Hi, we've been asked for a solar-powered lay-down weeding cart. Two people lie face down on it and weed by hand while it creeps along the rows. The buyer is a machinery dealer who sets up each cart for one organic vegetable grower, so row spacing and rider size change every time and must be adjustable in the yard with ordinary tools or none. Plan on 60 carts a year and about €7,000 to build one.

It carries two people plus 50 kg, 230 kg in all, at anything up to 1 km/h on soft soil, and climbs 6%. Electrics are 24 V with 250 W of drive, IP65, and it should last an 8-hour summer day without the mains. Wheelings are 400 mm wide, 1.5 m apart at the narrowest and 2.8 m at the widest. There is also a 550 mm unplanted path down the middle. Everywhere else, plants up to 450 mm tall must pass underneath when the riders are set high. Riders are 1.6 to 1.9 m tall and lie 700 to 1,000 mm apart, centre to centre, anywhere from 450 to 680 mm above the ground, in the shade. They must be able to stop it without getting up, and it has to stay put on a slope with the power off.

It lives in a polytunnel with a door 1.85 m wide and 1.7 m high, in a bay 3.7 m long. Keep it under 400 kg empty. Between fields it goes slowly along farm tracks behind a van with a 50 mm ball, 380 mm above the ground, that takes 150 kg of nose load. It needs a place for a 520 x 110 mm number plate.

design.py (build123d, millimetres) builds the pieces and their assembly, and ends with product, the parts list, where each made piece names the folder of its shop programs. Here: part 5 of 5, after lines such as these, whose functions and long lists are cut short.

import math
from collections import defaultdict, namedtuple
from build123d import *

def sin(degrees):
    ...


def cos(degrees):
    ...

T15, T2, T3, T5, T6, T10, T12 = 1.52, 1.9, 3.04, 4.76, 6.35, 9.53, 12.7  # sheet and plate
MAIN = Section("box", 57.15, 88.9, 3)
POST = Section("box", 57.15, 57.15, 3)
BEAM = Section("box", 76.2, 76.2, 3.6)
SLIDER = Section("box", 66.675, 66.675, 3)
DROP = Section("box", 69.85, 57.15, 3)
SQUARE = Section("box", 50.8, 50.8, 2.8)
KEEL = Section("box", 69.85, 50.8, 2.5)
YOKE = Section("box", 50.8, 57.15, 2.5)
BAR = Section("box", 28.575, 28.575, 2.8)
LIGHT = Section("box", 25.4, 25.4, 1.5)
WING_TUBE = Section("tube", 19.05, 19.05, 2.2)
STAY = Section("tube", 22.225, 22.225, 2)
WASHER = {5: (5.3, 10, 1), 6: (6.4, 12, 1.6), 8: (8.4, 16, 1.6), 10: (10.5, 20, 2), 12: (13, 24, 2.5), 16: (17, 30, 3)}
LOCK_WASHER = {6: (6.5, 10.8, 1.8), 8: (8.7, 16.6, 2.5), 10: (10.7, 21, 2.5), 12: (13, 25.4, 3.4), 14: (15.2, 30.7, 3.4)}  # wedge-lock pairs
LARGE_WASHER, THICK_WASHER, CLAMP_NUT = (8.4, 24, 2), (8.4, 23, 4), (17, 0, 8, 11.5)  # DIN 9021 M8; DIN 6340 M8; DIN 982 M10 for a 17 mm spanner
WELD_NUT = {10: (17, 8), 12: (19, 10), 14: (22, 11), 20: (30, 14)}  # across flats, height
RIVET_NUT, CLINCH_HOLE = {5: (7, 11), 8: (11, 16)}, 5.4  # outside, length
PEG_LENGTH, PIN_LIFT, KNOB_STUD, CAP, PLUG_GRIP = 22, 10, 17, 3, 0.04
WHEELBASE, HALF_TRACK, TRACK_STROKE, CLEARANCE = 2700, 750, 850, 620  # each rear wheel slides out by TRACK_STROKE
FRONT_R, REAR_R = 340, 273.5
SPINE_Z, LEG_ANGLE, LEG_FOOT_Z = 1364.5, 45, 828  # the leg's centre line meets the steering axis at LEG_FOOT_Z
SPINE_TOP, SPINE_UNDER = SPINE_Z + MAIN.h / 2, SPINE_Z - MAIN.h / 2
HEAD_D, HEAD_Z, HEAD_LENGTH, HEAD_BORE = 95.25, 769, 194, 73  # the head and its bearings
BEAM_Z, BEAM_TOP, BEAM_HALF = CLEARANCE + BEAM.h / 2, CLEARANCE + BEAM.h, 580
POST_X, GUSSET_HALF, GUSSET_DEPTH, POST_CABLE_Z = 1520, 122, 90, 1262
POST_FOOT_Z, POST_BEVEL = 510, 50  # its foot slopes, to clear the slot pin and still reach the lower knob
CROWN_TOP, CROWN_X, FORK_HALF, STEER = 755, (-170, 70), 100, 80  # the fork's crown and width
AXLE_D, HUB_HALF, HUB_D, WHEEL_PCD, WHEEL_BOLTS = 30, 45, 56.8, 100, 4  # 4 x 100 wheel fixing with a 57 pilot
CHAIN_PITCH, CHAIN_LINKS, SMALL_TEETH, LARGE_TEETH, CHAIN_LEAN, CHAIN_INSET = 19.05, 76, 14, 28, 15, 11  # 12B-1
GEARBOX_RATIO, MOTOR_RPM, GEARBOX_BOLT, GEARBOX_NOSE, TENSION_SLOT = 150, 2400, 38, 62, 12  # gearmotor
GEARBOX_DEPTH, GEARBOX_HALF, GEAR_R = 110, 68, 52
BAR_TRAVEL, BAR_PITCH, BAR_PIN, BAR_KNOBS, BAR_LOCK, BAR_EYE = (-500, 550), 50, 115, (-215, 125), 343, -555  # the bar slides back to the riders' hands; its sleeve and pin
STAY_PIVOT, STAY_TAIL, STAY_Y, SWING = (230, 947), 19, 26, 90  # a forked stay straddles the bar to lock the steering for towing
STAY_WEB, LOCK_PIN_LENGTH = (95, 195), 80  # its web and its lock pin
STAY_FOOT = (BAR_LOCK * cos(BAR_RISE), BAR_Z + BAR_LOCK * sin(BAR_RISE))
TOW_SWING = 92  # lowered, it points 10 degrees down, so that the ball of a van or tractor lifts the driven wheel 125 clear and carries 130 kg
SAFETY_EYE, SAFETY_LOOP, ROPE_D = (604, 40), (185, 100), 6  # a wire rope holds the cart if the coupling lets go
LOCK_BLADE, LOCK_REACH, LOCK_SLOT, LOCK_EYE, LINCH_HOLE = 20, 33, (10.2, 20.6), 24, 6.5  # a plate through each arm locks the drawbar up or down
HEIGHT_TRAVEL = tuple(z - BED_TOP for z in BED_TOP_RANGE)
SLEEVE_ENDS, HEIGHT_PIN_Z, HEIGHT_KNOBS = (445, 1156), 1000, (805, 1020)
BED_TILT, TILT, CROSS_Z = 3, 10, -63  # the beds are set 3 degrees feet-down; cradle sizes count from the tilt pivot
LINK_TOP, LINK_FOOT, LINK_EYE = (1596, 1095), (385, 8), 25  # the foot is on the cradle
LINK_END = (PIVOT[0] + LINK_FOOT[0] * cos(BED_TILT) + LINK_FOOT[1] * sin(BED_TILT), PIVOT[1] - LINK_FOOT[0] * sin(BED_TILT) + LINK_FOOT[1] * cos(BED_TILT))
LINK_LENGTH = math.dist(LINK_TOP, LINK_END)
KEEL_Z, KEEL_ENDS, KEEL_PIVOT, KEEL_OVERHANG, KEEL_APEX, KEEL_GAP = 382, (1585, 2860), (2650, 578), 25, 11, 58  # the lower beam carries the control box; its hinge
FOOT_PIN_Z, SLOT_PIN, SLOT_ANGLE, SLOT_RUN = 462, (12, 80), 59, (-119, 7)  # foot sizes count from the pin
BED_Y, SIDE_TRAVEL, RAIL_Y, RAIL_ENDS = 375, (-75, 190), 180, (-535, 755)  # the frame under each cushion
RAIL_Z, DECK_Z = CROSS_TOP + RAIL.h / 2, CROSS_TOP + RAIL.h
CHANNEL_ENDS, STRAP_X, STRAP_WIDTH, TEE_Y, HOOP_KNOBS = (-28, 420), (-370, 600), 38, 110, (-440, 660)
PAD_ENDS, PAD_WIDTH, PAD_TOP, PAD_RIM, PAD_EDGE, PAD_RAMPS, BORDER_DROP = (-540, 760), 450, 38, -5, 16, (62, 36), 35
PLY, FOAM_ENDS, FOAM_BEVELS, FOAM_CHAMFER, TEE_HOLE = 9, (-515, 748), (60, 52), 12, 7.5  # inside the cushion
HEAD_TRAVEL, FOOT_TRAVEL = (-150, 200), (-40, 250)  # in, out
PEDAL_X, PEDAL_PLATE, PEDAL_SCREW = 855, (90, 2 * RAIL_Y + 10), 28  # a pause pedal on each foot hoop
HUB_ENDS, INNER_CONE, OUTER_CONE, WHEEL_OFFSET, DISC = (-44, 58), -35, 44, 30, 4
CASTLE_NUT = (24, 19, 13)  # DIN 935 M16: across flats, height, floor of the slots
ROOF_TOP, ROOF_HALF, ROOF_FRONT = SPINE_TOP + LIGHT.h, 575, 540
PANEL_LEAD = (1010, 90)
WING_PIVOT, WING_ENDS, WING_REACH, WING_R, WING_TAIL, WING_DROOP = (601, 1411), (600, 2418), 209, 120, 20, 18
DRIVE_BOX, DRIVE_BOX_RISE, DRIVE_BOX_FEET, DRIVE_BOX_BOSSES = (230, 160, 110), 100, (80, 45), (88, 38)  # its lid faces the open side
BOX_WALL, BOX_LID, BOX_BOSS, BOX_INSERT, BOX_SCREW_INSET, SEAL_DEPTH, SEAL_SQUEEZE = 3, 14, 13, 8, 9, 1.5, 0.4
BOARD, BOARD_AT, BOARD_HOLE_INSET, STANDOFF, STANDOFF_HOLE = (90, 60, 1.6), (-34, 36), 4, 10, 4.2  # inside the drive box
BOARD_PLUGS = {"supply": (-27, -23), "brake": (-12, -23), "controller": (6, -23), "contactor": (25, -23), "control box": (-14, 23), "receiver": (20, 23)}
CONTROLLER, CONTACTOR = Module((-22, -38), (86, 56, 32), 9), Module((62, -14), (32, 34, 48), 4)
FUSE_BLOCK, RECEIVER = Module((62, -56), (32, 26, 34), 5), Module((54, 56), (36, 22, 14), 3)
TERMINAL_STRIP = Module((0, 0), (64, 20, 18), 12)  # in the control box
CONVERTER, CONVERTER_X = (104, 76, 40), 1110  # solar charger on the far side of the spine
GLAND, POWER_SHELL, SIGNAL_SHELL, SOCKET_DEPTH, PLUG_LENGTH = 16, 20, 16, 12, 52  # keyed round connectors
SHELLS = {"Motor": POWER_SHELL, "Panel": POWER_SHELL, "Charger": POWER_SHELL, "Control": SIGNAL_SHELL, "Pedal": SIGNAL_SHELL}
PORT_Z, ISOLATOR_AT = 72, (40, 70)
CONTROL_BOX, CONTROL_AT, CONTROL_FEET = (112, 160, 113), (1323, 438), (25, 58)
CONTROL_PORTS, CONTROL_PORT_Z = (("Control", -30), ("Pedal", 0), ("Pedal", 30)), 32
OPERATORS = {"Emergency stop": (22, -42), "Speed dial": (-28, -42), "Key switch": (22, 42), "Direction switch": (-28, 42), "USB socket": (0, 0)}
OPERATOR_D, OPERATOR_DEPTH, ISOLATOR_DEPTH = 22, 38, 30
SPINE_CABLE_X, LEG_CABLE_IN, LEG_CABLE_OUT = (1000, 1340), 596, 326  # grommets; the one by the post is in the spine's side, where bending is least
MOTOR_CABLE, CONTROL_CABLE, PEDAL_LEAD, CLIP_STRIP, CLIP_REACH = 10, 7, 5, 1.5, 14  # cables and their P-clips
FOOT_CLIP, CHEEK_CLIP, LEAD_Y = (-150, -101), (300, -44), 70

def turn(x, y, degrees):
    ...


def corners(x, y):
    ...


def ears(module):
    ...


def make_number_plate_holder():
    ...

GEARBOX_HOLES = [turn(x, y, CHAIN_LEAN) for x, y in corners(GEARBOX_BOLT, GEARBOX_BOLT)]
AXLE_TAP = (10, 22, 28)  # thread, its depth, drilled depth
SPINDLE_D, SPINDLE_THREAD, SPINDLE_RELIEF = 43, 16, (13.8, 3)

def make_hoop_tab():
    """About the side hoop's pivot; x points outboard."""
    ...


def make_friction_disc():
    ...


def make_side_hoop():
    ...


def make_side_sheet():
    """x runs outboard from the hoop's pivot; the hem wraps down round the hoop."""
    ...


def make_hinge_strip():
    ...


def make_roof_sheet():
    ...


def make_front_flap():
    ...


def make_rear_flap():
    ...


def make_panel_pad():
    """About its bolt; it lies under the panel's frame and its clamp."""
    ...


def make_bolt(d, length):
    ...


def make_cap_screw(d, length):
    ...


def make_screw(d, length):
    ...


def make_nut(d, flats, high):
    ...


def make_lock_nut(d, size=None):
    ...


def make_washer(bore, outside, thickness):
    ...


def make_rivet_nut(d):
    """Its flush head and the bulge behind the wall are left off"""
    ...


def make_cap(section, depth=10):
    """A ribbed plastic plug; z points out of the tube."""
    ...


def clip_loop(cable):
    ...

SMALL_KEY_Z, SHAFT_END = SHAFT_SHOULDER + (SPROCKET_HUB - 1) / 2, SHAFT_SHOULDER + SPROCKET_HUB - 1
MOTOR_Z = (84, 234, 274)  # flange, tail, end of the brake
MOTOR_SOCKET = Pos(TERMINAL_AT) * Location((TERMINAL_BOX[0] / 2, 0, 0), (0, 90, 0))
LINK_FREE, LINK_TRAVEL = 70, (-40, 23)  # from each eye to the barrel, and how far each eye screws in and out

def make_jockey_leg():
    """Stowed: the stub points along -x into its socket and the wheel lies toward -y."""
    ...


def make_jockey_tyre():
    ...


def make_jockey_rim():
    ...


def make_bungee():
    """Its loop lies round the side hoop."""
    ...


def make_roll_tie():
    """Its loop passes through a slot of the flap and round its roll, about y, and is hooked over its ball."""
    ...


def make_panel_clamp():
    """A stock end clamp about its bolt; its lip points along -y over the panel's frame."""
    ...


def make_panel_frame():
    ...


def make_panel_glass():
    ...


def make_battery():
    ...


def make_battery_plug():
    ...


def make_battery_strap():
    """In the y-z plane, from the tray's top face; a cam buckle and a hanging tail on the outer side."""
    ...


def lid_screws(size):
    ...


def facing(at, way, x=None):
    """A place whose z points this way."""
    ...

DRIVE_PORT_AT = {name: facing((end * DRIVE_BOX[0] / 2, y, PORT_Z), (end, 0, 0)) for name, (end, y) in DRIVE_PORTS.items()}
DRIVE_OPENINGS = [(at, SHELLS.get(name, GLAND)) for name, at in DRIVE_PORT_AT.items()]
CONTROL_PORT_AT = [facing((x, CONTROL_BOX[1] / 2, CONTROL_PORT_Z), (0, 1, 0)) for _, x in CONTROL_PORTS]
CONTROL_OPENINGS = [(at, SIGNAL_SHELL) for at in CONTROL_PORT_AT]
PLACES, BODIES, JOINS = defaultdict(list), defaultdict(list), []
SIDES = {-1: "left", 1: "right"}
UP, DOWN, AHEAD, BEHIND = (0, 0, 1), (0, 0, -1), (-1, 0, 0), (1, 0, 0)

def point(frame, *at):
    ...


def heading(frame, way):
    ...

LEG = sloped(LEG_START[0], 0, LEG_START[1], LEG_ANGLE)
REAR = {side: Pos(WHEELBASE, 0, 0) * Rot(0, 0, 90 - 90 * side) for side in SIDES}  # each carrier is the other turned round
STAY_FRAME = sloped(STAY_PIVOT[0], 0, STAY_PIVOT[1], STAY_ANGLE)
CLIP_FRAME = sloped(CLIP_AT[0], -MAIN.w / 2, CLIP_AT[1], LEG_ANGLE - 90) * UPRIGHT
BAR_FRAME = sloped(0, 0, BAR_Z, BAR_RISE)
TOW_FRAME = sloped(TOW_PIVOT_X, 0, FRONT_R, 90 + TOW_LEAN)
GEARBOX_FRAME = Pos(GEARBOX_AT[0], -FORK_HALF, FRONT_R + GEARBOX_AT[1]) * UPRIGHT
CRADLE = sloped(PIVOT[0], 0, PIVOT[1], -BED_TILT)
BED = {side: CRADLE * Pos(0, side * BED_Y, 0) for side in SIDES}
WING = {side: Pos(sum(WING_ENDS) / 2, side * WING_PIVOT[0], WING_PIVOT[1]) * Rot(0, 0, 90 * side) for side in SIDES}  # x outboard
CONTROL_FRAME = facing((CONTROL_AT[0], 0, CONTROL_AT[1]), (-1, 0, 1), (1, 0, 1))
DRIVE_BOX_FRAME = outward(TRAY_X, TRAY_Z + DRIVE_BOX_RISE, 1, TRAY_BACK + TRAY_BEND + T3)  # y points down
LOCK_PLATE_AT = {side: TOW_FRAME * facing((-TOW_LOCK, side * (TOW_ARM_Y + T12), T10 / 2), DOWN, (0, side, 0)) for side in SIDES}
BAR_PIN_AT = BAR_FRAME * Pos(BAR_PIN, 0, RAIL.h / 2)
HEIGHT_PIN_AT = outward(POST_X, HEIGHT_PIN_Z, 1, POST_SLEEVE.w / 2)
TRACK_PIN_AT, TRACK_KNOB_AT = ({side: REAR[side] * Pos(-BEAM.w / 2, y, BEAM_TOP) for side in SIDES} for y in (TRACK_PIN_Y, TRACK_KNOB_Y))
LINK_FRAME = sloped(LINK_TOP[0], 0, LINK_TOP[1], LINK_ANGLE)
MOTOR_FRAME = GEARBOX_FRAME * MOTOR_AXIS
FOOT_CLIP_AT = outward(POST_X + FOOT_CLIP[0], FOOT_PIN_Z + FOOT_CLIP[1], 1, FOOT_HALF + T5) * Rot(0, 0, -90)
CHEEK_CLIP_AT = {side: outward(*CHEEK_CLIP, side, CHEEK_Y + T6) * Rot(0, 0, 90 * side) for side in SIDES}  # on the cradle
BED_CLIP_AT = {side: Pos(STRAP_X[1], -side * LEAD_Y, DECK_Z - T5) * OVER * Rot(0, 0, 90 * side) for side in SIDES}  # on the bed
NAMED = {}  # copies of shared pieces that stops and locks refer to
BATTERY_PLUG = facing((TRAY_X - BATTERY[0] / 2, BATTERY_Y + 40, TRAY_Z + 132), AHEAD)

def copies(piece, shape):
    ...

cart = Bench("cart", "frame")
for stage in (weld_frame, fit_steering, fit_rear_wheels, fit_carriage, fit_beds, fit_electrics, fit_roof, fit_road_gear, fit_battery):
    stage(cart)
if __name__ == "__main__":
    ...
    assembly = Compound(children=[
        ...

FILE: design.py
        *copies("Hoop tab", make_hoop_tab()),  # Hoop tab
        *copies("Rail cap", make_cap(LIGHT)),  # Rail cap
        *copies("Side hoop", make_side_hoop()),  # Side hoop
        *copies("Friction disc", make_friction_disc()),  # Friction disc
        *copies("Hoop cap", make_cap(WING_TUBE)),  # Hoop cap
        *copies("Friction washer", make_washer(*LARGE_WASHER)),  # Friction washer
        *copies("Side sheet", make_side_sheet()),  # Side sheet
        *copies("Bungee", make_bungee()),  # Bungee
        *copies("Roof sheet", make_roof_sheet()),  # Roof sheet
        *copies("Hinge strip", make_hinge_strip()),  # Hinge strip
        *copies("Front flap", make_front_flap()),  # Front flap
        *copies("Roll tie", make_roll_tie()),  # Roll tie
        *copies("Rear flap", make_rear_flap()),  # Rear flap
        *copies("Roof washer", make_washer(*THICK_WASHER)),  # Roof washer
        *copies("Panel pad", make_panel_pad()),  # Panel pad
        *copies("Panel frame", make_panel_frame()),  # Panel frame
        *copies("Panel glass", make_panel_glass()),  # Panel glass
        *copies("Panel clamp", make_panel_clamp()),  # Panel clamp
        *copies("Panel screw", make_cap_screw(8, 40)),  # Panel screw
        *copies("Number plate holder", make_number_plate_holder()),  # Number plate holder
        *copies("Jockey leg", make_jockey_leg()),  # Jockey leg
        *copies("Jockey rim", make_jockey_rim()),  # Jockey rim
        *copies("Jockey tyre", make_jockey_tyre()),  # Jockey tyre
        *copies("Battery", make_battery()),  # Battery
        *copies("Battery plug", make_battery_plug()),  # Battery plug
        *copies("Battery strap", make_battery_strap()),  # Battery strap
        *copies("Bolt M6x16", make_bolt(6, 16)),  # Bolt M6x16
        *copies("Bolt M6x130", make_bolt(6, 130)),  # Bolt M6x130
        *copies("Bolt M8x14", make_bolt(8, 14)),  # Bolt M8x14
        *copies("Bolt M8x20", make_bolt(8, 20)),  # Bolt M8x20
        *copies("Bolt M8x25", make_bolt(8, 25)),  # Bolt M8x25
        *copies("Bolt M8x40", make_bolt(8, 40)),  # Bolt M8x40
        *copies("Bolt M8x50", make_bolt(8, 50)),  # Bolt M8x50
        *copies("Bolt M10x20", make_bolt(10, 20)),  # Bolt M10x20
        *copies("Bolt M10x40", make_bolt(10, 40)),  # Bolt M10x40
        *copies("Bolt M10x45", make_bolt(10, 45)),  # Bolt M10x45
        *copies("Bolt M10x110", make_bolt(10, 110)),  # Bolt M10x110
        *copies("Bolt M10x120", make_bolt(10, 120)),  # Bolt M10x120
        *copies("Bolt M12x20", make_bolt(12, 20)),  # Bolt M12x20
        *copies("Bolt M12x40", make_bolt(12, 40)),  # Bolt M12x40
        *copies("Bolt M12x60", make_bolt(12, 60)),  # Bolt M12x60
        *copies("Bolt M12x80", make_bolt(12, 80)),  # Bolt M12x80
        *copies("Bolt M12x90", make_bolt(12, 90)),  # Bolt M12x90
        *copies("Bolt M12x120", make_bolt(12, 120)),  # Bolt M12x120
        *copies("Bolt M14x35", make_bolt(14, 35)),  # Bolt M14x35
        *copies("Bolt M16x120", make_bolt(16, 120)),  # Bolt M16x120
        *copies("Lock nut M6", make_lock_nut(6)),  # Lock nut M6
        *copies("Lock nut M8", make_lock_nut(8)),  # Lock nut M8
        *copies("Lock nut M10", make_lock_nut(10)),  # Lock nut M10
        *copies("Lock nut M12", make_lock_nut(12)),  # Lock nut M12
        *copies("Lock nut M16", make_lock_nut(16)),  # Lock nut M16
        *copies("Lock nut M20", make_lock_nut(20)),  # Lock nut M20
        *copies("Lock washer M6", make_washer(*LOCK_WASHER[6])),  # Lock washer M6
        *copies("Lock washer M8", make_washer(*LOCK_WASHER[8])),  # Lock washer M8
        *copies("Lock washer M10", make_washer(*LOCK_WASHER[10])),  # Lock washer M10
        *copies("Lock washer M12", make_washer(*LOCK_WASHER[12])),  # Lock washer M12
        *copies("Lock washer M14", make_washer(*LOCK_WASHER[14])),  # Lock washer M14
        *copies("Rivet nut M5", make_rivet_nut(5)),  # Rivet nut M5
        *copies("Rivet nut M8", make_rivet_nut(8)),  # Rivet nut M8
        *copies("Screw M3x6", make_screw(3, 6)),  # Screw M3x6
        *copies("Screw M4x6", make_screw(4, 6)),  # Screw M4x6
        *copies("Screw M4x8", make_screw(4, 8)),  # Screw M4x8
        *copies("Screw M4x10", make_screw(4, 10)),  # Screw M4x10
        *copies("Screw M4x20", make_screw(4, 20)),  # Screw M4x20
        *copies("Screw M5x10", make_screw(5, 10)),  # Screw M5x10
        *copies("Screw M5x12", make_screw(5, 12)),  # Screw M5x12
        *copies("Washer M5", make_washer(*WASHER[5])),  # Washer M5
        *copies("Washer M6", make_washer(*WASHER[6])),  # Washer M6
        *copies("Washer M8", make_washer(*WASHER[8])),  # Washer M8
        *copies("Washer M10", make_washer(*WASHER[10])),  # Washer M10
        *copies("Washer M12", make_washer(*WASHER[12])),  # Washer M12
        *copies("Washer M16", make_washer(*WASHER[16])),  # Washer M16
        *copies("Weld nut M10", make_nut(10, *WELD_NUT[10])),  # Weld nut M10
        *copies("Weld nut M12", make_nut(12, *WELD_NUT[12])),  # Weld nut M12
        *copies("Weld nut M14", make_nut(14, *WELD_NUT[14])),  # Weld nut M14
        *copies("Weld nut M20", make_nut(20, *WELD_NUT[20])),  # Weld nut M20
    ])

    PAINT, ZINC, ORANGE, BLACK, GREY = "#39424c paint", "zinc steel", "#f47a30 plastic", "black plastic", "#bdb9b8 plastic"
    S235, S355 = "mild steel S235", "structural steel S355"

    def made(material, finish, *names):
        return {name: {"folder": name.lower().replace(" ", "_"), "material": material, "finish": finish} for name in names}

    def bought(name, material, finish, grams, *threads):
        return {"bought": name, "material": material, "finish": finish, "grams": grams, **({"threads": list(threads)} if threads else {})}

    def thread(d, pitch, start, end, male=False):
        return {"male": male, "d": d, "pitch": pitch, "from": list(start), "to": list(end)}

    def on_z(d, pitch, z0, z1, at=(0, 0), male=False):
        return thread(d, pitch, (*at, z0), (*at, z1), male)

    def box_threads(size, feet, openings, bosses=()):
        high = size[2] - BOX_LID
        return [*(on_z(5, 0.8, 0, BOX_INSERT, at) for at in corners(*feet)), *(on_z(4, 0.7, BOX_BOSS, BOX_BOSS - BOX_INSERT, at) for at in bosses),
                *(on_z(4, 0.7, high, high - BOX_INSERT, at) for at in lid_screws(size)),
                *(thread(d, 1.5, point(at, 0, 0, 0), point(at, 0, 0, -BOX_WALL)) for at, d in openings)]

    GEARMOTOR = "helical-bevel gearbox 150:1, 250 N m, with 24 V 250 W 2400 rpm brake motor and thermal switch"
    PLUNGER, BEARING = "spring index plunger M20x1.5, 12 mm pin", "sealed flange bearing UCFL206"
    TRAILER_WHEEL, TRACTOR_WHEEL = "trailer wheel 155/70 R13 on 4.5J x 13, 4 x 100", "lugged implement wheel 6.5/80-15, 4 x 100"
    JOCKEY, LINK, PEDAL = "jockey wheel 48 mm, 250 lift, with 260 x 85 tyre", "top link with self-locking M16 left and right threads", "foot switch IP67 24 V 2 A"
    SOLAR, PACK = "solar panel 375 W 34 V, 1755 x 1038", "LiFePO4 battery 24 V 50 Ah with protection, thermistor and twist connector"
    DRIVE_CASE, CONTROL_CASE = "sealed enclosure IP65 230 x 160 x 110", "sealed enclosure IP65 112 x 160 x 113"
    POLES = {"Motor": "2 poles of 30 A and 4 of 5 A", "Panel": "2 poles, 30 A", "Charger": "4 poles, 25 A", "Control": "8 poles, 5 A", "Pedal": "2 poles, 5 A"}
    PANEL_THREAD = on_z(OPERATOR_D, 1, 0, -14, male=True)

    pieces = {
        **made(S355, PAINT, "Spine", "Front leg", "Header", "Rear leg", "Centre post", "Track sleeve", "Jockey socket", "Head tube", "Crown",
               "Drive plate", "Lock side plate", "Bar sleeve", "Steering bar", "Front hub", "Hub flange", "Drawbar arm", "Drawbar leg", "Drawbar yoke",
               "Drawbar nose", "Carriage sleeve", "Cross tube", "Lower beam", "Front diagonal", "Rear diagonal", "Pivot boss", "Pivot lug", "Cradle cheek",
               "Cradle end bar", "Stay base", "Safety eye", "Slot cheek",
               "Bed rail", "Bed bearer", "Track slider", "Drop leg", "Spindle", "Gearbox bracket", "Stay lug", "Head hoop", "Foot hoop", "Side hoop"),
        **made(S235, PAINT, "Stop peg", "Head cheek", "Post gusset", "Leg saddle", "Centre saddle", "Number plate holder", "Beam ear", "Stop tongue",
               "Sleeve hanger", "Steering stop", "Guard post", "Guard band", "Guard cover", "Foot bush", "Tilt stop", "Hinge bush", "Upper link lug",
               "Lower link lug", "Lift eye", "Foot plate", "Control box plate", "Clamp channel", "Bed strap", "Pedal plate",
               "Roof rail", "Front roof bar", "Panel bar", "Rear roof bar", "Hoop tab", "Friction disc", "Tray hanger", "Battery tray"),
        **made(S235, PAINT, "Crush tube", "Roof sleeve", "Panel stub", "Dropout cover", "Leg spacer", "Nose spacer", "Clamp sleeve", "Stop pin"),
        **made(S355, ZINC, "Lock stay", "Stay eye", "Stay web", "Lock plate", "Axle spacer", "Drawbar bush"),
        **made("alloy steel 42CrMo4", PAINT, "Stem"),
        **made("phosphor bronze", "phosphor bronze", "Pivot bush"),
        **made("steel C45", ZINC, "Front axle"),
        **made("aluminium 6061-T6", "aluminium", "Stem cap"),
        **made("aluminium 5052-H32", "aluminium", "Chassis plate"),
        **made("acetal (POM)", BLACK, "Panel pad"),
        **made("plywood", "plywood", "Pad board"),
        **made("foam", "#d8d2b8 plastic", "Pad foam", "Headrest foam"),
        **made("fabric", ORANGE, "Pad cover", "Pad border", "Headrest sleeve", "Side sheet", "Roof sheet", "Hinge strip", "Front flap", "Rear flap"),
        **made("FR4", "green plastic", "Logic board"),
        **{name: {"bought": f"{standard} {name.split()[-1]}"} for name in PLACES for start, standard in
           (("Bolt M", "ISO4017"), ("Screw M", "ISO7045"), ("Washer M", "ISO7089"), ("Lock nut M", "ISO7040")) if name.startswith(start)},
        "Nylon washer": {"bought": "NYLON M12"},
        "Stop screw": {"bought": "ISO4762 M10x20"},
        "Panel screw": {"bought": "ISO4762 M8x40", "finish": "stainless steel"},
        "Jam nut": {"bought": "ISO4032 M10"},
        "Clinch nut": {"bought": "CLINCH M4"},
        "Standoff": {"bought": f"STANDOFF M3x{STANDOFF}"},
        "Gland": {"bought": "GLAND M16", "finish": BLACK},
        **{f"Bolt M{d}x{length}": bought(f"hexagon bolt ISO 4014 M{d}x{length}, grade 8.8", "steel", ZINC, round(0.0062 * d * d * (length + 1.4 * d)),
                                         on_z(d, pitch, 2 * d + (12 if length > 125 else 6) - length, -length, male=True))  # pivots run on the plain shank
           for d, length, pitch in ((6, 130, 1), (8, 50, 1.25), (12, 60, 1.75), (12, 90, 1.75), (12, 120, 1.75), (16, 120, 2))},
        **{f"Lock washer M{d}": bought(f"wedge-lock washer pair M{d}", "steel", ZINC, round(0.006 * (outside**2 - bore**2) * thick, 1))
           for d, (bore, outside, thick) in LOCK_WASHER.items()},
        "Wheel nut": bought("wheel nut M12x1.5 with 60 degree cone", "steel", ZINC, 22, on_z(12, 1.5, -3, 12)),
        "Clamp nut": bought("lock nut DIN 982 M10", "steel", ZINC, 13, on_z(10, 1.5, 0, CLAMP_NUT[2])),
        "Friction washer": bought("large nylon washer DIN 9021 M8", "PA6", "white plastic", 1),
        "Spring pin": bought("spring pin ISO 8752 6x40", "spring steel", ZINC, 5),
        "Slot pin": bought("spring pin ISO 8752 12x80", "spring steel", ZINC, 44),
        "Clamp stud": bought("weld bolt M10x110, unplated", "steel", PAINT, 75, on_z(10, 1.5, -75, -110, male=True)),
        "Weld nut M10": bought("weld nut DIN 929 M10", "steel", PAINT, 10, on_z(10, 1.5, 0, WELD_NUT[10][1])),
        "Weld nut M12": bought("weld nut DIN 929 M12", "steel", PAINT, 15, on_z(12, 1.75, 0, WELD_NUT[12][1])),
        "Weld nut M14": bought("weld nut DIN 929 M14", "steel", PAINT, 21, on_z(14, 2, 0, WELD_NUT[14][1])),
        "Weld nut M20": bought("weld nut M20x1.5", "steel", PAINT, 50, on_z(20, 1.5, 0, WELD_NUT[20][1])),
        "Rivet nut M5": bought("flush rivet nut M5", "steel", ZINC, 2, on_z(5, 0.8, 0, -RIVET_NUT[5][1])),
        "Rivet nut M8": bought("flush rivet nut M8", "steel", ZINC, 5, on_z(8, 1.25, 0, -RIVET_NUT[8][1])),
        "Tee nut": bought("tee nut M6", "steel", ZINC, 4, on_z(6, 1, 1, 1 - PLY)),
        "Ring nut": bought("panel nut M22x1", "PA6", BLACK, 2, on_z(OPERATOR_D, 1, 0, 5)),
        "Castle nut": bought("castle nut DIN 935 M16x1.5", "steel", ZINC, 35, on_z(SPINDLE_THREAD, 1.5, 0, CASTLE_NUT[2])),
        "Split pin": bought("split pin ISO 1234 4x32", "steel", ZINC, 3),
        "Roof washer": bought("thick washer DIN 6340 M8", "stainless steel 304", "stainless steel", 11),
        "Axle end washer": bought("shaft end washer 10.5 x 38 x 4", "steel", ZINC, 33),
        "Hub key": bought("parallel key DIN 6885 8x7x70", "steel", "steel", 30),
        "Sprocket key": bought("parallel key DIN 6885 8x7x56", "steel", "steel", 24),
        **{name: bought(f"ribbed tube plug {section.w:.0f} x {section.h:.0f}", "LDPE", BLACK, round(section.w * section.h / 220)) for name, section in
           (("Header cap", MAIN), ("Bar cap", BAR), ("Beam cap", KEEL), ("Yoke cap", YOKE), ("Slider cap", SLIDER), ("Drop leg cap", DROP), ("Square cap", SQUARE),
            ("Sleeve cap", BEAM), ("Rail cap", LIGHT), ("Stay cap", STAY), ("Hoop cap", WING_TUBE))},
        "Grommet": bought("rubber grommet 20 x 12", "rubber EPDM", "black rubber", 3),
        "Cord grip": bought(f"strain-relief bush 20 for {CONTROL_CABLE} mm cable", "rubber EPDM", "black rubber", 4),
        **{name: bought(f"P-clip {d} mm", "stainless steel 304", "stainless steel", 5) for name, d in
           (("Cable clip", MOTOR_CABLE), ("Control cable clip", CONTROL_CABLE), ("Pedal lead clip", PEDAL_LEAD))},
        "Star knob": bought("star knob 40 with M10 stud", "PA6", BLACK, 35, on_z(10, 1.5, KNOB_STUD, 0, male=True)),
        "Index body": bought(PLUNGER, "steel", ZINC, 70, on_z(20, 1.5, WELD_NUT[20][1], 2, male=True)),
        "Index pin": bought(PLUNGER, "steel", BLACK, 55),
        "Ball lock pin": bought(f"ball lock pin 10 x {LOCK_PIN_LENGTH}", "stainless steel 304", "stainless steel", 62),
        "Linch pin": bought("linch pin 6 mm", "steel", ZINC, 15),
        **{f"{name} {part}": bought(f"taper roller bearing {number}", "bearing steel 100Cr6", "steel", round(grams * share)) for name, number, grams in
           (("Head", 32010, 370), ("Inner hub", 30206, 235), ("Outer hub", 30204, 125)) for part, share in (("cone", 0.65), ("cup", 0.35))},
        "Head seal": bought("double lip seal 60 x 85 x 8", "rubber NBR", "black rubber", 34),
        "Hub seal": bought("double lip seal 40 x 65 x 7", "rubber NBR", "black rubber", 20),
        "Flange bearing": bought(BEARING, "cast iron", "#2c3f5c paint", 720),
        "Bearing insert": bought(BEARING, "bearing steel 100Cr6", "steel", 210),
        "Gearbox case": bought(GEARMOTOR, "aluminium A380", PAINT, 5200,
                               *(on_z(8, 1.25, z0, z1, at) for at in GEARBOX_HOLES for z0, z1 in ((0, -20), (-GEARBOX_DEPTH, 20 - GEARBOX_DEPTH)))),
        "Gearbox output": bought(GEARMOTOR, "steel", "steel", 4000, on_z(10, 1.5, SHAFT_END, SHAFT_END - AXLE_TAP[1])),
        "Motor stator": bought(GEARMOTOR, "steel", "black paint", 2300, thread(POWER_SHELL, 1.5, point(MOTOR_SOCKET, 0, 0, 0), point(MOTOR_SOCKET, 0, 0, -8))),
        "Motor rotor": bought(GEARMOTOR, "steel", "copper", 1600),
        "Motor brake": bought(GEARMOTOR, "steel", "black paint", 700),
        "Large sprocket": bought("sprocket 12B-1, 28 teeth, on a weld-on hub 56 x 60, bore 30 keyed", "steel C45", "blackened steel", 2500),
        "Small sprocket": bought("sprocket 12B-1, 14 teeth, on a weld-on hub 52 x 60, bore 30 keyed", "steel C45", "blackened steel", 950),
        "Chain": bought("roller chain 12B-1, 76 links", "steel", "blackened steel", 1670),
        "Front rim": bought(TRACTOR_WHEEL, "steel", PAINT, 7000),
        "Front tyre": bought(TRACTOR_WHEEL, "rubber NR", "black rubber", 9500),
        "Rear rim": bought(TRAILER_WHEEL, "steel", "#c3c9d1 paint", 5600),
        "Rear tyre": bought(TRAILER_WHEEL, "rubber NR", "black rubber", 5800),
        "Trailer hub": bought("trailer hub 4 x 100 with M12x1.5 studs", "cast iron", "black paint", 2100,
                              *(on_z(12, 1.5, WHEEL_OFFSET + 2, WHEEL_OFFSET + 22, turn(WHEEL_PCD / 2, 0, 45 + k * 360 / WHEEL_BOLTS), True) for k in range(WHEEL_BOLTS))),
        "Grease cap": bought("grease cap 47", "steel", ZINC, 35),
        "Coupling": bought("ball coupling 50 mm, 3000 kg, 200 kg nose load, for 50 square tube", "steel", ZINC, 2400),
        "Safety cable": bought(f"trailer safety loop, wire rope {ROPE_D} mm, 20 kN", "steel", ZINC, 90),
        **{name: bought(LINK, "steel", ZINC, grams) for name, grams in (("Link eye", 340), ("Link barrel", 680), ("Link rod", 340))},
        "Jockey leg": bought(JOCKEY, "steel", ZINC, 4200),
        "Jockey rim": bought(JOCKEY, "PP", BLACK, 350),
        "Jockey tyre": bought(JOCKEY, "TPU", "#1f8fd6 plastic", 900),
        "Bungee": bought("ball bungee, elastic cord 5 mm", "rubber", "black rubber", 12),
        "Roll tie": bought("ball bungee, elastic cord 5 mm", "rubber", "black rubber", 12),
        "Panel clamp": bought("solar module end clamp for a 35 mm frame", "aluminium 6063-T6", "aluminium", 24),
        "Panel frame": bought(SOLAR, "aluminium 6063-T6", "aluminium", 2900),
        "Panel glass": bought(SOLAR, "glass", "#1d2740 plastic", 17100),
        "Battery": bought(PACK, "ABS", BLACK, 11500),
        "Battery plug": bought(PACK, "PA6", "#1f5fd6 plastic", 60),
        "Battery strap": bought("lashing strap 25 mm with cam buckle", "fabric", BLACK, 70),
        "Drive box": bought(DRIVE_CASE, "PC", BLACK, 480, *box_threads(DRIVE_BOX, DRIVE_BOX_FEET, DRIVE_OPENINGS, corners(*DRIVE_BOX_BOSSES))),
        "Drive box lid": bought(DRIVE_CASE, "PC", "clear", 190),  # the fuses and the board's lamp show through it
        "Control box": bought(CONTROL_CASE, "PC", GREY, 300, *box_threads(CONTROL_BOX, CONTROL_FEET, CONTROL_OPENINGS, ears(TERMINAL_STRIP))),
        "Control box lid": bought(CONTROL_CASE, "PC", GREY, 90),
        "Drive box seal": bought(DRIVE_CASE, "silicone", "black rubber", 3),
        "Control box seal": bought(CONTROL_CASE, "silicone", "black rubber", 2),
        **{f"{name} socket": bought(f"keyed panel socket IP67, {poles}", "PA6", BLACK, 20, on_z(SHELLS[name], 1.5, 0, -8, male=True), on_z(SHELLS[name], 1, 3, 13, male=True))
           for name, poles in POLES.items()},
        **{f"{name} plug": bought(f"keyed cable plug IP67, {poles}", "PA6", BLACK, 30, on_z(SHELLS[name], 1, 5, 13)) for name, poles in POLES.items()},
        "Terminal strip": bought("terminal strip, 12 ways, 24 V 6 A", "PA6", GREY, 30),
        "Emergency stop": bought("emergency stop switch 22 mm IP65, normally closed, 24 V 6 A", "PA6", "#c0281e plastic", 60, PANEL_THREAD),
        "Speed dial": bought("potentiometer 10k with dial, 22 mm IP65", "PA6", BLACK, 40, PANEL_THREAD),
        "Key switch": bought("key switch 22 mm IP65, 24 V 6 A", "PA6", BLACK, 60, PANEL_THREAD),
        "Direction switch": bought("three-position selector switch 22 mm IP65, 24 V 6 A", "PA6", BLACK, 45, PANEL_THREAD),
        "USB socket": bought("twin USB charging socket 22 mm IP65, 24 V 15 W", "PA6", BLACK, 30, PANEL_THREAD),
        "Isolator": bought("four-pole isolator switch 22 mm IP65, 60 V 40 A", "PA6", "#c0281e plastic", 110, PANEL_THREAD),
        "Motor controller": bought("reversing PWM motor controller 24 V 30 A, limit set to 22 A", "aluminium", "aluminium", 260),
        "Contactor": bought("contactor 50 A, coil 24 V 4 W", "PA6", BLACK, 130),
        "Fuse block": bought("fuse block with negative bus and 25 A, 20 A and 3 A blade fuses", "PA6", BLACK, 50),
        "Receiver": bought("two-channel radio receiver 5 V", "ABS", BLACK, 20),
        "Converter": bought("MPPT solar charger 24 V 15 A IP65, without output while no battery is connected", "aluminium", "#2459a8 paint", 500),
        "Transmitter": bought("two-button radio transmitter IP65 with its own cell", "ABS", "#39424c plastic", 55),
        "Pedal base": bought(PEDAL, "PA6", BLACK, 140, *(on_z(5, 0.8, 0, 10, (0, way * PEDAL_SCREW)) for way in SIDES)),
        "Pedal tread": bought(PEDAL, "PA6", "#c8402a plastic", 50),
    }

    def joint(name, kind, on, moves, at, axis, span=None, **more):
        return {"name": name, "type": kind, "on": on, "moves": moves, "at": list(at), "axis": list(axis), **({"range": list(span)} if span else {}), **more}

    def stop(name, at, *between):
        return {"joint": name, "at": at, "between": list(between)}

    def plunger(name, on, place):
        return joint(name, "slide", on, name, point(place, 0, 0, 0), heading(place, UP), (0, PIN_LIFT), holds_by=NAMED[name])

    LEFT, UNLOCKED, FREE_HEIGHT = (0, -1, 0), {"lock stay": SWING}, {"height pin": PIN_LIFT}
    LOCK_PIN_OUT = LOCK_PIN_LENGTH + 20
    joints = [
        joint("steering", "hinge", "frame", "fork", (0, 0, HEAD_Z + HEAD_LENGTH / 2), UP, (-STEER, STEER), after=UNLOCKED, holds_by="hand"),
        joint("front wheel", "hinge", "fork", "front wheel", (0, 0, FRONT_R), LEFT),
        joint("gearbox output", "hinge", "fork", "gearbox output", point(GEARBOX_FRAME, 0, 0, 0), LEFT),
        joint("motor rotor", "hinge", "fork", "motor rotor", point(MOTOR_FRAME, 0, 0, MOTOR_Z[0]), UP),
        joint("lock stay", "hinge", "frame", "lock stay", point(STAY_FRAME, 0, 0, 0), LEFT, (0, SWING), holds_by=["Nylon washer-1", "Stay eye-1"]),
        joint("lock pin", "slide", "lock stay", "lock pin", (STAY_FOOT[0], -STAY_Y, STAY_FOOT[1]), LEFT, (0, LOCK_PIN_OUT), loose=True),
        plunger("bar pin", "fork", BAR_PIN_AT),
        joint("steering bar", "slide", "fork", "steering bar", point(BAR_FRAME, 0, 0, 0), heading(BAR_FRAME, BEHIND), BAR_TRAVEL,
              after={**UNLOCKED, "bar pin": PIN_LIFT}, holds_by=[NAMED["bar knobs"][1], "Steering bar-1"]),
        joint("drawbar", "hinge", "fork", "drawbar", point(TOW_FRAME, 0, 0, 0), LEFT, (0, TOW_SWING),
              after={**UNLOCKED, "bar pin": PIN_LIFT, "steering bar": BAR_TRAVEL[1]}, holds_by=["Lock plate-2", "Drawbar arm-2"]),
        plunger("height pin", "carriage", HEIGHT_PIN_AT),
        joint("bed height", "slide", "frame", "carriage", (POST_X, 0, sum(SLEEVE_ENDS) / 2), UP, HEIGHT_TRAVEL, after=FREE_HEIGHT,
              holds_by=[NAMED["height pin"][1], "Centre post-1"]),
        joint("lower beam", "hinge", "frame", "lower beam", (KEEL_PIVOT[0], 0, KEEL_PIVOT[1]), LEFT),  # swings only as the bed height takes it
        joint("bed tilt", "hinge", "carriage", "cradle", point(CRADLE, 0, 0, 0), (0, 1, 0), (-TILT - BED_TILT, TILT - BED_TILT), holds_by=["Link barrel-1", "Link rod-1"]),
        joint("link swing", "hinge", "carriage", "link eye", point(LINK_FRAME, 0, 0, 0), (0, 1, 0)),  # swings only as the tilt takes it
        joint("link upper thread", "slide", "link eye", "link barrel", point(LINK_FRAME, LINK_FREE, 0, 0), heading(LINK_FRAME, BEHIND), LINK_TRAVEL,
              holds_by=["Link barrel-1", "Link eye-1"]),
        joint("link lower thread", "slide", "link barrel", "link rod", point(LINK_FRAME, LINK_LENGTH - LINK_FREE, 0, 0), heading(LINK_FRAME, BEHIND), LINK_TRAVEL,
              holds_by=["Link barrel-1", "Link rod-1"]),
    ]
    stops = [
        stop("steering", -STEER, "Steering stop-2", "Stop tongue-1"), stop("steering", STEER, "Steering stop-1", "Stop tongue-1"),
        *(stop("lock stay", at, "Lock stay-1", NAMED["stay peg -1"]) for at in (0, SWING)),
        *(stop("steering bar", at, pin, "Bar sleeve-1") for at, pin in zip(BAR_TRAVEL[::-1], NAMED["bar stops"])),
        *(stop("drawbar", at, "Drawbar arm-2", peg) for at, peg in zip((0, TOW_SWING), NAMED["drawbar pegs"])),
        stop("bed height", HEIGHT_TRAVEL[0], "Stop screw-1", "Centre post-1"), stop("bed height", HEIGHT_TRAVEL[1], "Carriage sleeve-1", "Post gusset-1"),
        stop("bed tilt", -TILT - BED_TILT, "Cross tube-1", "Carriage sleeve-1"), stop("bed tilt", TILT - BED_TILT, "Tilt stop-1", "Carriage sleeve-1"),
        *(stop(name, at, *NAMED[name]) for name in ("bar pin", "height pin", "left track pin", "right track pin") for at in (0, PIN_LIFT)),
    ]
    for n, (side, name) in enumerate(SIDES.items(), 1):
        out, bed, plate = (0, side, 0), BED[side], LOCK_PLATE_AT[side]
        joints += [
            joint(f"{name} linch pin", "slide", "fork", f"{name} linch pin", point(plate, -LOCK_EYE, 0, T10 / 2), heading(plate, DOWN), (0, 60), loose=True),
            joint(f"{name} lock plate", "slide", "fork", f"{name} lock plate", point(plate, 0, 0, T10 / 2), out, (0, 60), loose=True, after={f"{name} linch pin": 60}),
            plunger(f"{name} track pin", "frame", TRACK_PIN_AT[side]),
            joint(f"{name} track", "slide", "frame", f"{name} carrier", point(REAR[side], -BEAM.w / 2, 0, BEAM_Z), out, (0, TRACK_STROKE), comes_out=True,
                  after={f"{name} track pin": PIN_LIFT}, holds_by=[NAMED[f"{name} track knob"], f"Track slider-{n}"]),
            joint(f"{name} wheel", "hinge", f"{name} carrier", f"{name} wheel", (WHEELBASE, side * HALF_TRACK, REAR_R), LEFT),
            joint(f"{name} bed side", "slide", "cradle", f"{name} bed", point(bed, LINK_FOOT[0] / 2, 0, CROSS_Z), out, SIDE_TRAVEL, holds_by=[f"Clamp channel-{n}", "Cross tube-1"]),
            joint(f"{name} headrest", "slide", f"{name} bed", f"{name} headrest", point(bed, HOOP_KNOBS[0], 0, RAIL_Z), heading(bed, AHEAD), HEAD_TRAVEL, comes_out=True,
                  holds_by=[NAMED[f"{name} hoop knobs"][0], f"Head hoop-{n}"]),
            joint(f"{name} bed length", "slide", f"{name} bed", f"{name} foot rest", point(bed, HOOP_KNOBS[1], 0, RAIL_Z), heading(bed, BEHIND), FOOT_TRAVEL, comes_out=True,
                  holds_by=[NAMED[f"{name} hoop knobs"][1], f"Foot hoop-{n}"]),
            joint(f"{name} side hoop", "hinge", "frame", f"{name} side hoop", point(WING[side], 0, 0, 0), heading(WING[side], (0, 1, 0)), (-WING_DROOP, SWING - WING_DROOP),
                  holds_by=NAMED[f"{name} hoop friction"]),
        ]
        stops += [
            stop(f"{name} track", 0, f"Drop leg-{n}", f"Track sleeve-{n}"),
            *(stop(f"{name} bed side", at, f"Clamp channel-{n}", peg) for at, peg in zip(SIDE_TRAVEL, NAMED[f"{name} bed pegs"])),
            stop(f"{name} headrest", HEAD_TRAVEL[0], f"Head hoop-{n}", NAMED[f"{name} hoop stop"]),
            stop(f"{name} bed length", FOOT_TRAVEL[0], f"Foot hoop-{n}", NAMED[f"{name} hoop stop"]),
            *(stop(f"{name} side hoop", at, f"Side hoop-{n}", NAMED[f"{name} hoop peg"]) for at in (-WING_DROOP, SWING - WING_DROOP)),
        ]

    # Supply rails
    #   Panel, 34 V 11 A: solar lead, two poles of the isolator, and two cores of the charge lead to the MPPT charger; its other two and a 20 A fuse to the battery rail.
    #   Battery rail, 24 V 50 Ah: battery lead (2 x 4 mm2), the isolator's other two poles and the fuse block. With the isolator open, no rail has a source.
    #   Drive rail, 24 V 22 A: 25 A fuse, contactor, motor controller.
    #   Safety rail, 24 V 3 A: 3 A fuse, the motor's thermal switch, logic board J1, out and back through the control cable, emergency stop and key switch in series.
    #     It feeds the contactor coil, the brake and the 5 V regulator, so that the stop or a hot motor cuts the drive and lets the brake fall in.
    #     The board starts the drive again only after the direction switch has been in neutral.
    #   Logic rail, 5 V 25 mA: regulator on the logic board.
    # Devices
    #   Motor, 13 A rated and 22 A peak: motor controller, two 2.5 mm2 cores of the motor cable.
    #   Brake, 24 V 0.6 A: driver Q2 and J3 on the logic board, two thin cores of the motor cable.  Thermal switch, 120 C: two more.
    #   Contactor coil, 24 V 0.17 A: driver Q1 and J5.  Speed and direction to the motor controller: J4.
    #   Speed dial, direction switch, pedals and USB socket: J2, control cable; each pedal has a lead to the control box.
    #   Bar buttons: radio to the receiver, J6.
    # Coiled lengths feed the bed height (inside the post) and each bed's length and side position; the loop behind the head feeds the steering.
    def via(body, frame, *stations):
        """Stations (x, y, z, direction) of a cable, given in a frame on one body."""
        return [[body, point(frame, x, y, z), heading(frame, way)] for x, y, z, way in stations]

    def coil(body, frame, start, end, radius, turns):
        """Stations along a coiled length that begins and ends on its own axis."""
        length, steps = math.dist(start, end), 4 * turns

        def spot(k):
            swell = min(1, k / 4, (steps - k) / 4)
            return Vector(*turn(radius * sin(90 * swell), 0, 90 * k), length * k / steps)

        stations = [(*spot(k), tuple(spot(k + 0.1) - spot(k - 0.1))) for k in range(2, steps - 2)]
        return via(body, frame * facing(start, Vector(end) - Vector(start)), *stations)

    def clipped(body, place, d, way):
        return via(body, place, (*clip_loop(d), (0, way, 0)))

    def in_box(*stations):
        return via("frame", DRIVE_BOX_FRAME, *stations)

    def cable(d, finish, *runs):
        return {"d": d, "finish": finish, "through": [station for run in runs for station in run]}

    def jumper(d, finish, start, end, crest):
        """A wire that arches from one terminal in the drive box to another."""
        middle = ((start[0] + end[0]) / 2, (start[1] + end[1]) / 2, crest, (end[0] - start[0], end[1] - start[1], 0))
        return cable(d, finish, in_box((*start, UP), middle, (*end, DOWN)))

    def gland(body, frame, inward):
        way = DOWN if inward else UP
        return via(body, frame, *[(0, 0, z, way) for z in (25, -8)[::1 if inward else -1]])

    def tail(body, socket, inward):
        """Where a cable meets the plug in this socket."""
        return via(body, socket, (0, 0, PLUG_LENGTH, DOWN if inward else UP))

    def pole(body, socket, inward, x=0, y=0):
        """Where a wire meets the back of this socket."""
        return via(body, socket, (x, y, -SOCKET_DEPTH, DOWN if inward else UP))

    def terminal(module, k, y=0):
        """Terminals count from the middle of the row."""
        return module.at[0] + k * module.size[0] / module.ways, module.at[1] + y, BOX_BOSS + T3 + module.size[2]

    def plug(name):
        return BOARD_AT[0] + BOARD_PLUGS[name][0], BOARD_AT[1] + BOARD_PLUGS[name][1], BOX_BOSS + STANDOFF + BOARD[2]

    def strip(x, y, way):
        return via("lower beam", CONTROL_FRAME, (x, y * TERMINAL_STRIP.size[1] / 2, BOX_BOSS + TERMINAL_STRIP.size[2] - 4, way))

    SHEATH, RED, RIGHT, WORLD = "black rubber", "#c0281e plastic", (0, 1, 0), Location()
    port = {name: DRIVE_BOX_FRAME * at for name, at in DRIVE_PORT_AT.items()}
    control_port, *pedal_ports = (CONTROL_FRAME * at for at in CONTROL_PORT_AT)
    isolator_back = (ISOLATOR_AT[0], DRIVE_BOX[1] / 2 - ISOLATOR_DEPTH, ISOLATOR_AT[1])
    converter_end, post_face = CONVERTER_X - CONVERTER[0] / 2, POST_X - POST.h / 2
    fuse_in, fuse_3, fuse_25, fuse_20, minus_bus = (terminal(FUSE_BLOCK, k, 8 * (k == 1)) for k in range(-2, 3))
    cables = [
        cable(9, SHEATH, via("frame", BATTERY_PLUG, (0, 0, 30, UP)), via("frame", WORLD, (600, -52, 1312, (-0.2, 1, -1)), (600, 20, 1292, RIGHT), (590, 92, 1330, (0, 1, 1))),
              gland("frame", port["Battery"], True), in_box((-60, -36, 82, (1, 0.3, 0.2)), (8, -8, 84, (1, 0.5, 0)), (isolator_back[0] - 4, *isolator_back[1:], RIGHT))),
        cable(MOTOR_CABLE, SHEATH, tail("frame", port["Motor"], False), via("frame", WORLD, (596, 84, 1278, (-0.4, -1, -0.7)), (566, 14, 1252, (-1, -0.8, -0.2))),
              via("frame", LEG, (LEG_CABLE_IN, 0, -MAIN.h / 2, UP), (LEG_CABLE_IN - 45, 0, 4, AHEAD), (LEG_CABLE_OUT + 42, 12, 0, AHEAD),
                  (LEG_CABLE_OUT, -MAIN.w / 2, 0, (-0.2, -1, 0)), (LEG_CABLE_OUT - 40, -60, -3, AHEAD)),
              clipped("frame", CLIP_FRAME, MOTOR_CABLE, -1), via("frame", WORLD, (152, -58, 935, (0.1, -0.2, -1)), (172, -72, 830, (-0.2, -0.3, -1))),
              via("fork", WORLD, (24, -150, 850, (-0.3, 0, 1))), tail("fork", MOTOR_FRAME * MOTOR_SOCKET, True)),
        cable(6, SHEATH, via("frame", WORLD, (*PANEL_LEAD, ROOF_TOP + 17, DOWN), (*PANEL_LEAD, ROOF_TOP - 8, DOWN)), tail("frame", port["Panel"], True)),
        cable(9, SHEATH, via("frame", WORLD, (converter_end, 46, SPINE_Z - 20, AHEAD)), tail("frame", port["Charger"], True)),
        cable(CONTROL_CABLE, SHEATH, tail("frame", port["Control"], False),
              via("frame", WORLD, (1012, 74, 1266, (0, -1, -0.1)), (SPINE_CABLE_X[0], 0, SPINE_UNDER - 4, UP), (SPINE_CABLE_X[0] + 45, 0, SPINE_Z, BEHIND),
                  (SPINE_CABLE_X[1] - 42, 12, SPINE_Z, BEHIND), (SPINE_CABLE_X[1], -MAIN.w / 2, SPINE_Z, LEFT), (1352, -62, 1320, (0.3, 0, -1)),
                  (1430, -12, 1218, BEHIND), (1476, -16, 1264, UP), (1440, -10, 1304, AHEAD), (1404, 2, 1268, DOWN), (1440, 8, 1238, BEHIND),
                  (post_face, 0, POST_CABLE_Z, (1, 0, 0.1)), (POST_X + 4, 0, POST_CABLE_Z - 36, DOWN)),
              coil("frame", WORLD, (POST_X, 0, POST_CABLE_Z - 50), (POST_X, 0, POST_FOOT_Z + 10), 18, 11),
              via("carriage", WORLD, (POST_X + 17, 0, FOOT_PIN_Z, DOWN)), via("lower beam", WORLD, (1532, 10, 356, (-0.6, 0.1, -1)), (1465, 34, 330, (-1, 0.4, 0))),
              clipped("lower beam", FOOT_CLIP_AT, CONTROL_CABLE, -1), via("lower beam", WORLD, (1296, 158, 392, (-0.2, 0.3, 1))), tail("lower beam", control_port, True)),
    ]
    for (side, name), at in zip(SIDES.items(), pedal_ports):
        bed, inward, lane = f"{name} bed", -side, -side * (LEAD_Y - CLIP_REACH)
        cables.append(cable(PEDAL_LEAD, SHEATH,
                            via(f"{name} foot rest", BED[side], (PEDAL_X, inward * 38, 7, (0, inward, 0.6)), (PEDAL_X, inward * LEAD_Y, -3, DOWN), (805, lane, -52, (-1, 0, -0.2))),
                            coil(bed, BED[side], (758, lane, -44), (642, lane, -22), 15, 7), clipped(bed, BED[side] * BED_CLIP_AT[side], PEDAL_LEAD, side),
                            via(bed, BED[side], (556, lane, -24, (-1, 0, -0.6))), coil(bed, BED[side], (520, inward * 74, -58), (470, inward * 310, -60), 15, 6),
                            via("cradle", CRADLE, (412, side * 56, -31, AHEAD)), clipped("cradle", CRADLE * CHEEK_CLIP_AT[side], PEDAL_LEAD, side),
                            via("cradle", CRADLE, (110, side * 56, -40, (-1, 0, -0.3)), (10, side * 58, -102, (-1, 0, -0.3))),
                            via("lower beam", WORLD, (1412, side * 54, 490, (-0.2, 0, -1)), (1384, 140 + 6 * side, 462 + 10 * side, (-0.6, 1, 0))), tail("lower beam", at, True)))

    cables += [
        cable(4, RED, in_box((isolator_back[0] + 5, *isolator_back[1:], LEFT), (38, -30, 77, LEFT), (*fuse_in, DOWN))),
        cable(4, BLACK, in_box((isolator_back[0], isolator_back[1], isolator_back[2] - 7, LEFT), (78, -20, 86, (0.2, -1, 0)), (*minus_bus, DOWN))),
        cable(5, SHEATH, pole("frame", port["Panel"], True), in_box((84, 10, 98, RIGHT), (isolator_back[0] + OPERATOR_D / 2 - 1, isolator_back[1] + 8, isolator_back[2], AHEAD))),
        cable(5, SHEATH, in_box((isolator_back[0], isolator_back[1] + 6, isolator_back[2] + OPERATOR_D / 2 - 1, UP), (60, 28, 99, (1, -1.5, 0))), pole("frame", port["Charger"], False, 4)),
        cable(5, SHEATH, pole("frame", port["Charger"], True, -4), in_box((82, -24, 80, (-0.4, -1, 0)), (*fuse_20, DOWN))),
        cable(7, SHEATH, in_box((*terminal(CONTROLLER, -2, 24), (-0.3, 0, 1))), pole("frame", port["Motor"], False)),
        cable(3, GREY, in_box((*plug("brake"), UP), (-62, 12, 62, (-1, 0, 0.6))), pole("frame", port["Motor"], False, -6)),
        cable(2, RED, in_box((*fuse_3, UP), (0, -52, 94, AHEAD), (-72, -14, 88, (-1, 0.5, -0.4))), pole("frame", port["Motor"], False, 6)),
        cable(2, RED, pole("frame", port["Motor"], True, 0, 6), in_box((*plug("supply"), DOWN))),
        cable(5, GREY, in_box((*plug("control box"), UP), (-15, 42, 84, (1, -0.6, 0)), (60, 32, 88, (1, 0.1, -0.1))), pole("frame", port["Control"], False)),
        *(jumper(*wire) for wire in (
            (4, RED, fuse_25, terminal(CONTACTOR, 1.5), 80), (4, RED, terminal(CONTACTOR, -1.5), terminal(CONTROLLER, 3), 79),
            (4, BLACK, terminal(FUSE_BLOCK, 2, -9), terminal(CONTROLLER, 1, -22), 72), (2, BLACK, terminal(CONTROLLER, 1, -16), plug("supply"), 66),
            (3, GREY, plug("controller"), terminal(CONTROLLER, 1, 12), 60), (3, GREY, plug("contactor"), terminal(CONTACTOR, -0.5, 10), 77),
            (3, GREY, plug("receiver"), terminal(RECEIVER, -1), 44))),
        *(cable(4, GREY, pole("lower beam", CONTROL_FRAME * at, True), strip(0.8 * x, 1, LEFT)) for at, (_, x) in zip(CONTROL_PORT_AT, CONTROL_PORTS)),
        *(cable(2, finish, via("lower beam", CONTROL_FRAME, (x + shift, y, CONTROL_BOX[2] - OPERATOR_DEPTH, DOWN)), strip(x + shift, y / 60, DOWN))
          for name, (x, y) in OPERATORS.items() for shift, finish in ((-3, RED), (3, BLACK), (0, GREY))[:3 if name in ("Speed dial", "Direction switch") else 2]),
    ]

    RATIO = GEARBOX_RATIO * LARGE_TEETH / SMALL_TEETH
    product = {
        "name": "Two-person solar lay-down weeding cart",
        "yearly": 60,
        "pieces": pieces,
        "bodies": dict(BODIES),
        "joins": JOINS,
        "joints": joints,
        "stops": stops,
        "loops": [
            {"between": ["lower beam", "carriage"], "type": "slot", "at": [POST_X, 0, FOOT_PIN_Z], "axis": [0, 1, 0], "along": [cos(SLOT_ANGLE), 0, sin(SLOT_ANGLE)]},
            {"between": ["link rod", "cradle"], "at": [LINK_END[0], 0, LINK_END[1]], "axis": [0, 1, 0]},
        ],
        "couples": [
            {"follows": "gearbox output", "drive": "front wheel", "between": ["Small sprocket-1", "Large sprocket-1"], "belt": "Chain-1"},
            {"follows": "motor rotor", "drive": "gearbox output", "ratio": GEARBOX_RATIO, "between": ["Motor rotor-1", "Gearbox output-1"], "unit": True},
        ],
        "slings": [[f"Hinge strip-{n}", "frame", f"{name} side hoop"] for n, name in enumerate(SIDES.values(), 1)],
        # 1.0 N m from the motor, through 300:1 at 87% (three gear stages 91, chain 96). The controller's 22 A limit gives 1.7 times that:
        # 230 N m at the gearbox and 5.2 kN in the chain, which breaks at 29.
        # At 585 kg, level soil asks 195 N m, and a 6% climb 310, or 16 A; the thermal switch ends a climb that lasts too long.
        "drives": [{"joint": "front wheel", "by": ["Motor stator-1", "Motor rotor-1"], "rated": 260, "peak": 440, "speed": MOTOR_RPM * 6 / RATIO, "brake": True}],
        "rolls": {"along": list(AHEAD), "wheels": [["front wheel", "Front tyre-1"], ["left wheel", "Rear tyre-1"], ["right wheel", "Rear tyre-2"]], "driven_by": "front wheel"},
        "tools": [{"on": f"Pad board-{n}", "at": point(BED[side], -100, 0, PAD_TOP), "payload_kg": 115} for n, side in enumerate(SIDES, 1)],
        "carries": [{"on": [f"Pad board-{n}"], "newtons": 1130} for n in (1, 2)],
        "cables": cables,
        "order": cart.steps,
        "show": [
            {"move": {"lock pin": LOCK_PIN_OUT}, "seconds": 0.3},
            {"move": {"lock stay": SWING, "height pin": PIN_LIFT, "left track pin": PIN_LIFT, "right track pin": PIN_LIFT, "bar pin": PIN_LIFT}, "seconds": 0.6},
            {"move": {"left track": 600, "right track": 600, "left side hoop": -WING_DROOP, "right side hoop": -WING_DROOP}, "seconds": 1.2},
            {"move": {"bed height": HEIGHT_TRAVEL[0], "bed tilt": -5, "left bed side": 150, "right bed side": 150, "left bed length": 150, "right bed length": 150,
                      "left headrest": 60, "right headrest": 60, "steering bar": 2 * BAR_PITCH}, "seconds": 1.4},
            {"move": {"height pin": 0, "left track pin": 0, "right track pin": 0, "bar pin": 0}, "seconds": 0.3},
            {"move": {"steering": 25}, "seconds": 0.6},
            {"move": {"steering": 0}, "seconds": 0.6},
            {"move": {"front wheel": 140}, "seconds": 3, "steady": True},
        ],
        "spec": {"grams": 325000, "size": [None, 1650, None], "volts": 24, "watts": 250, "ip": 65},
    }
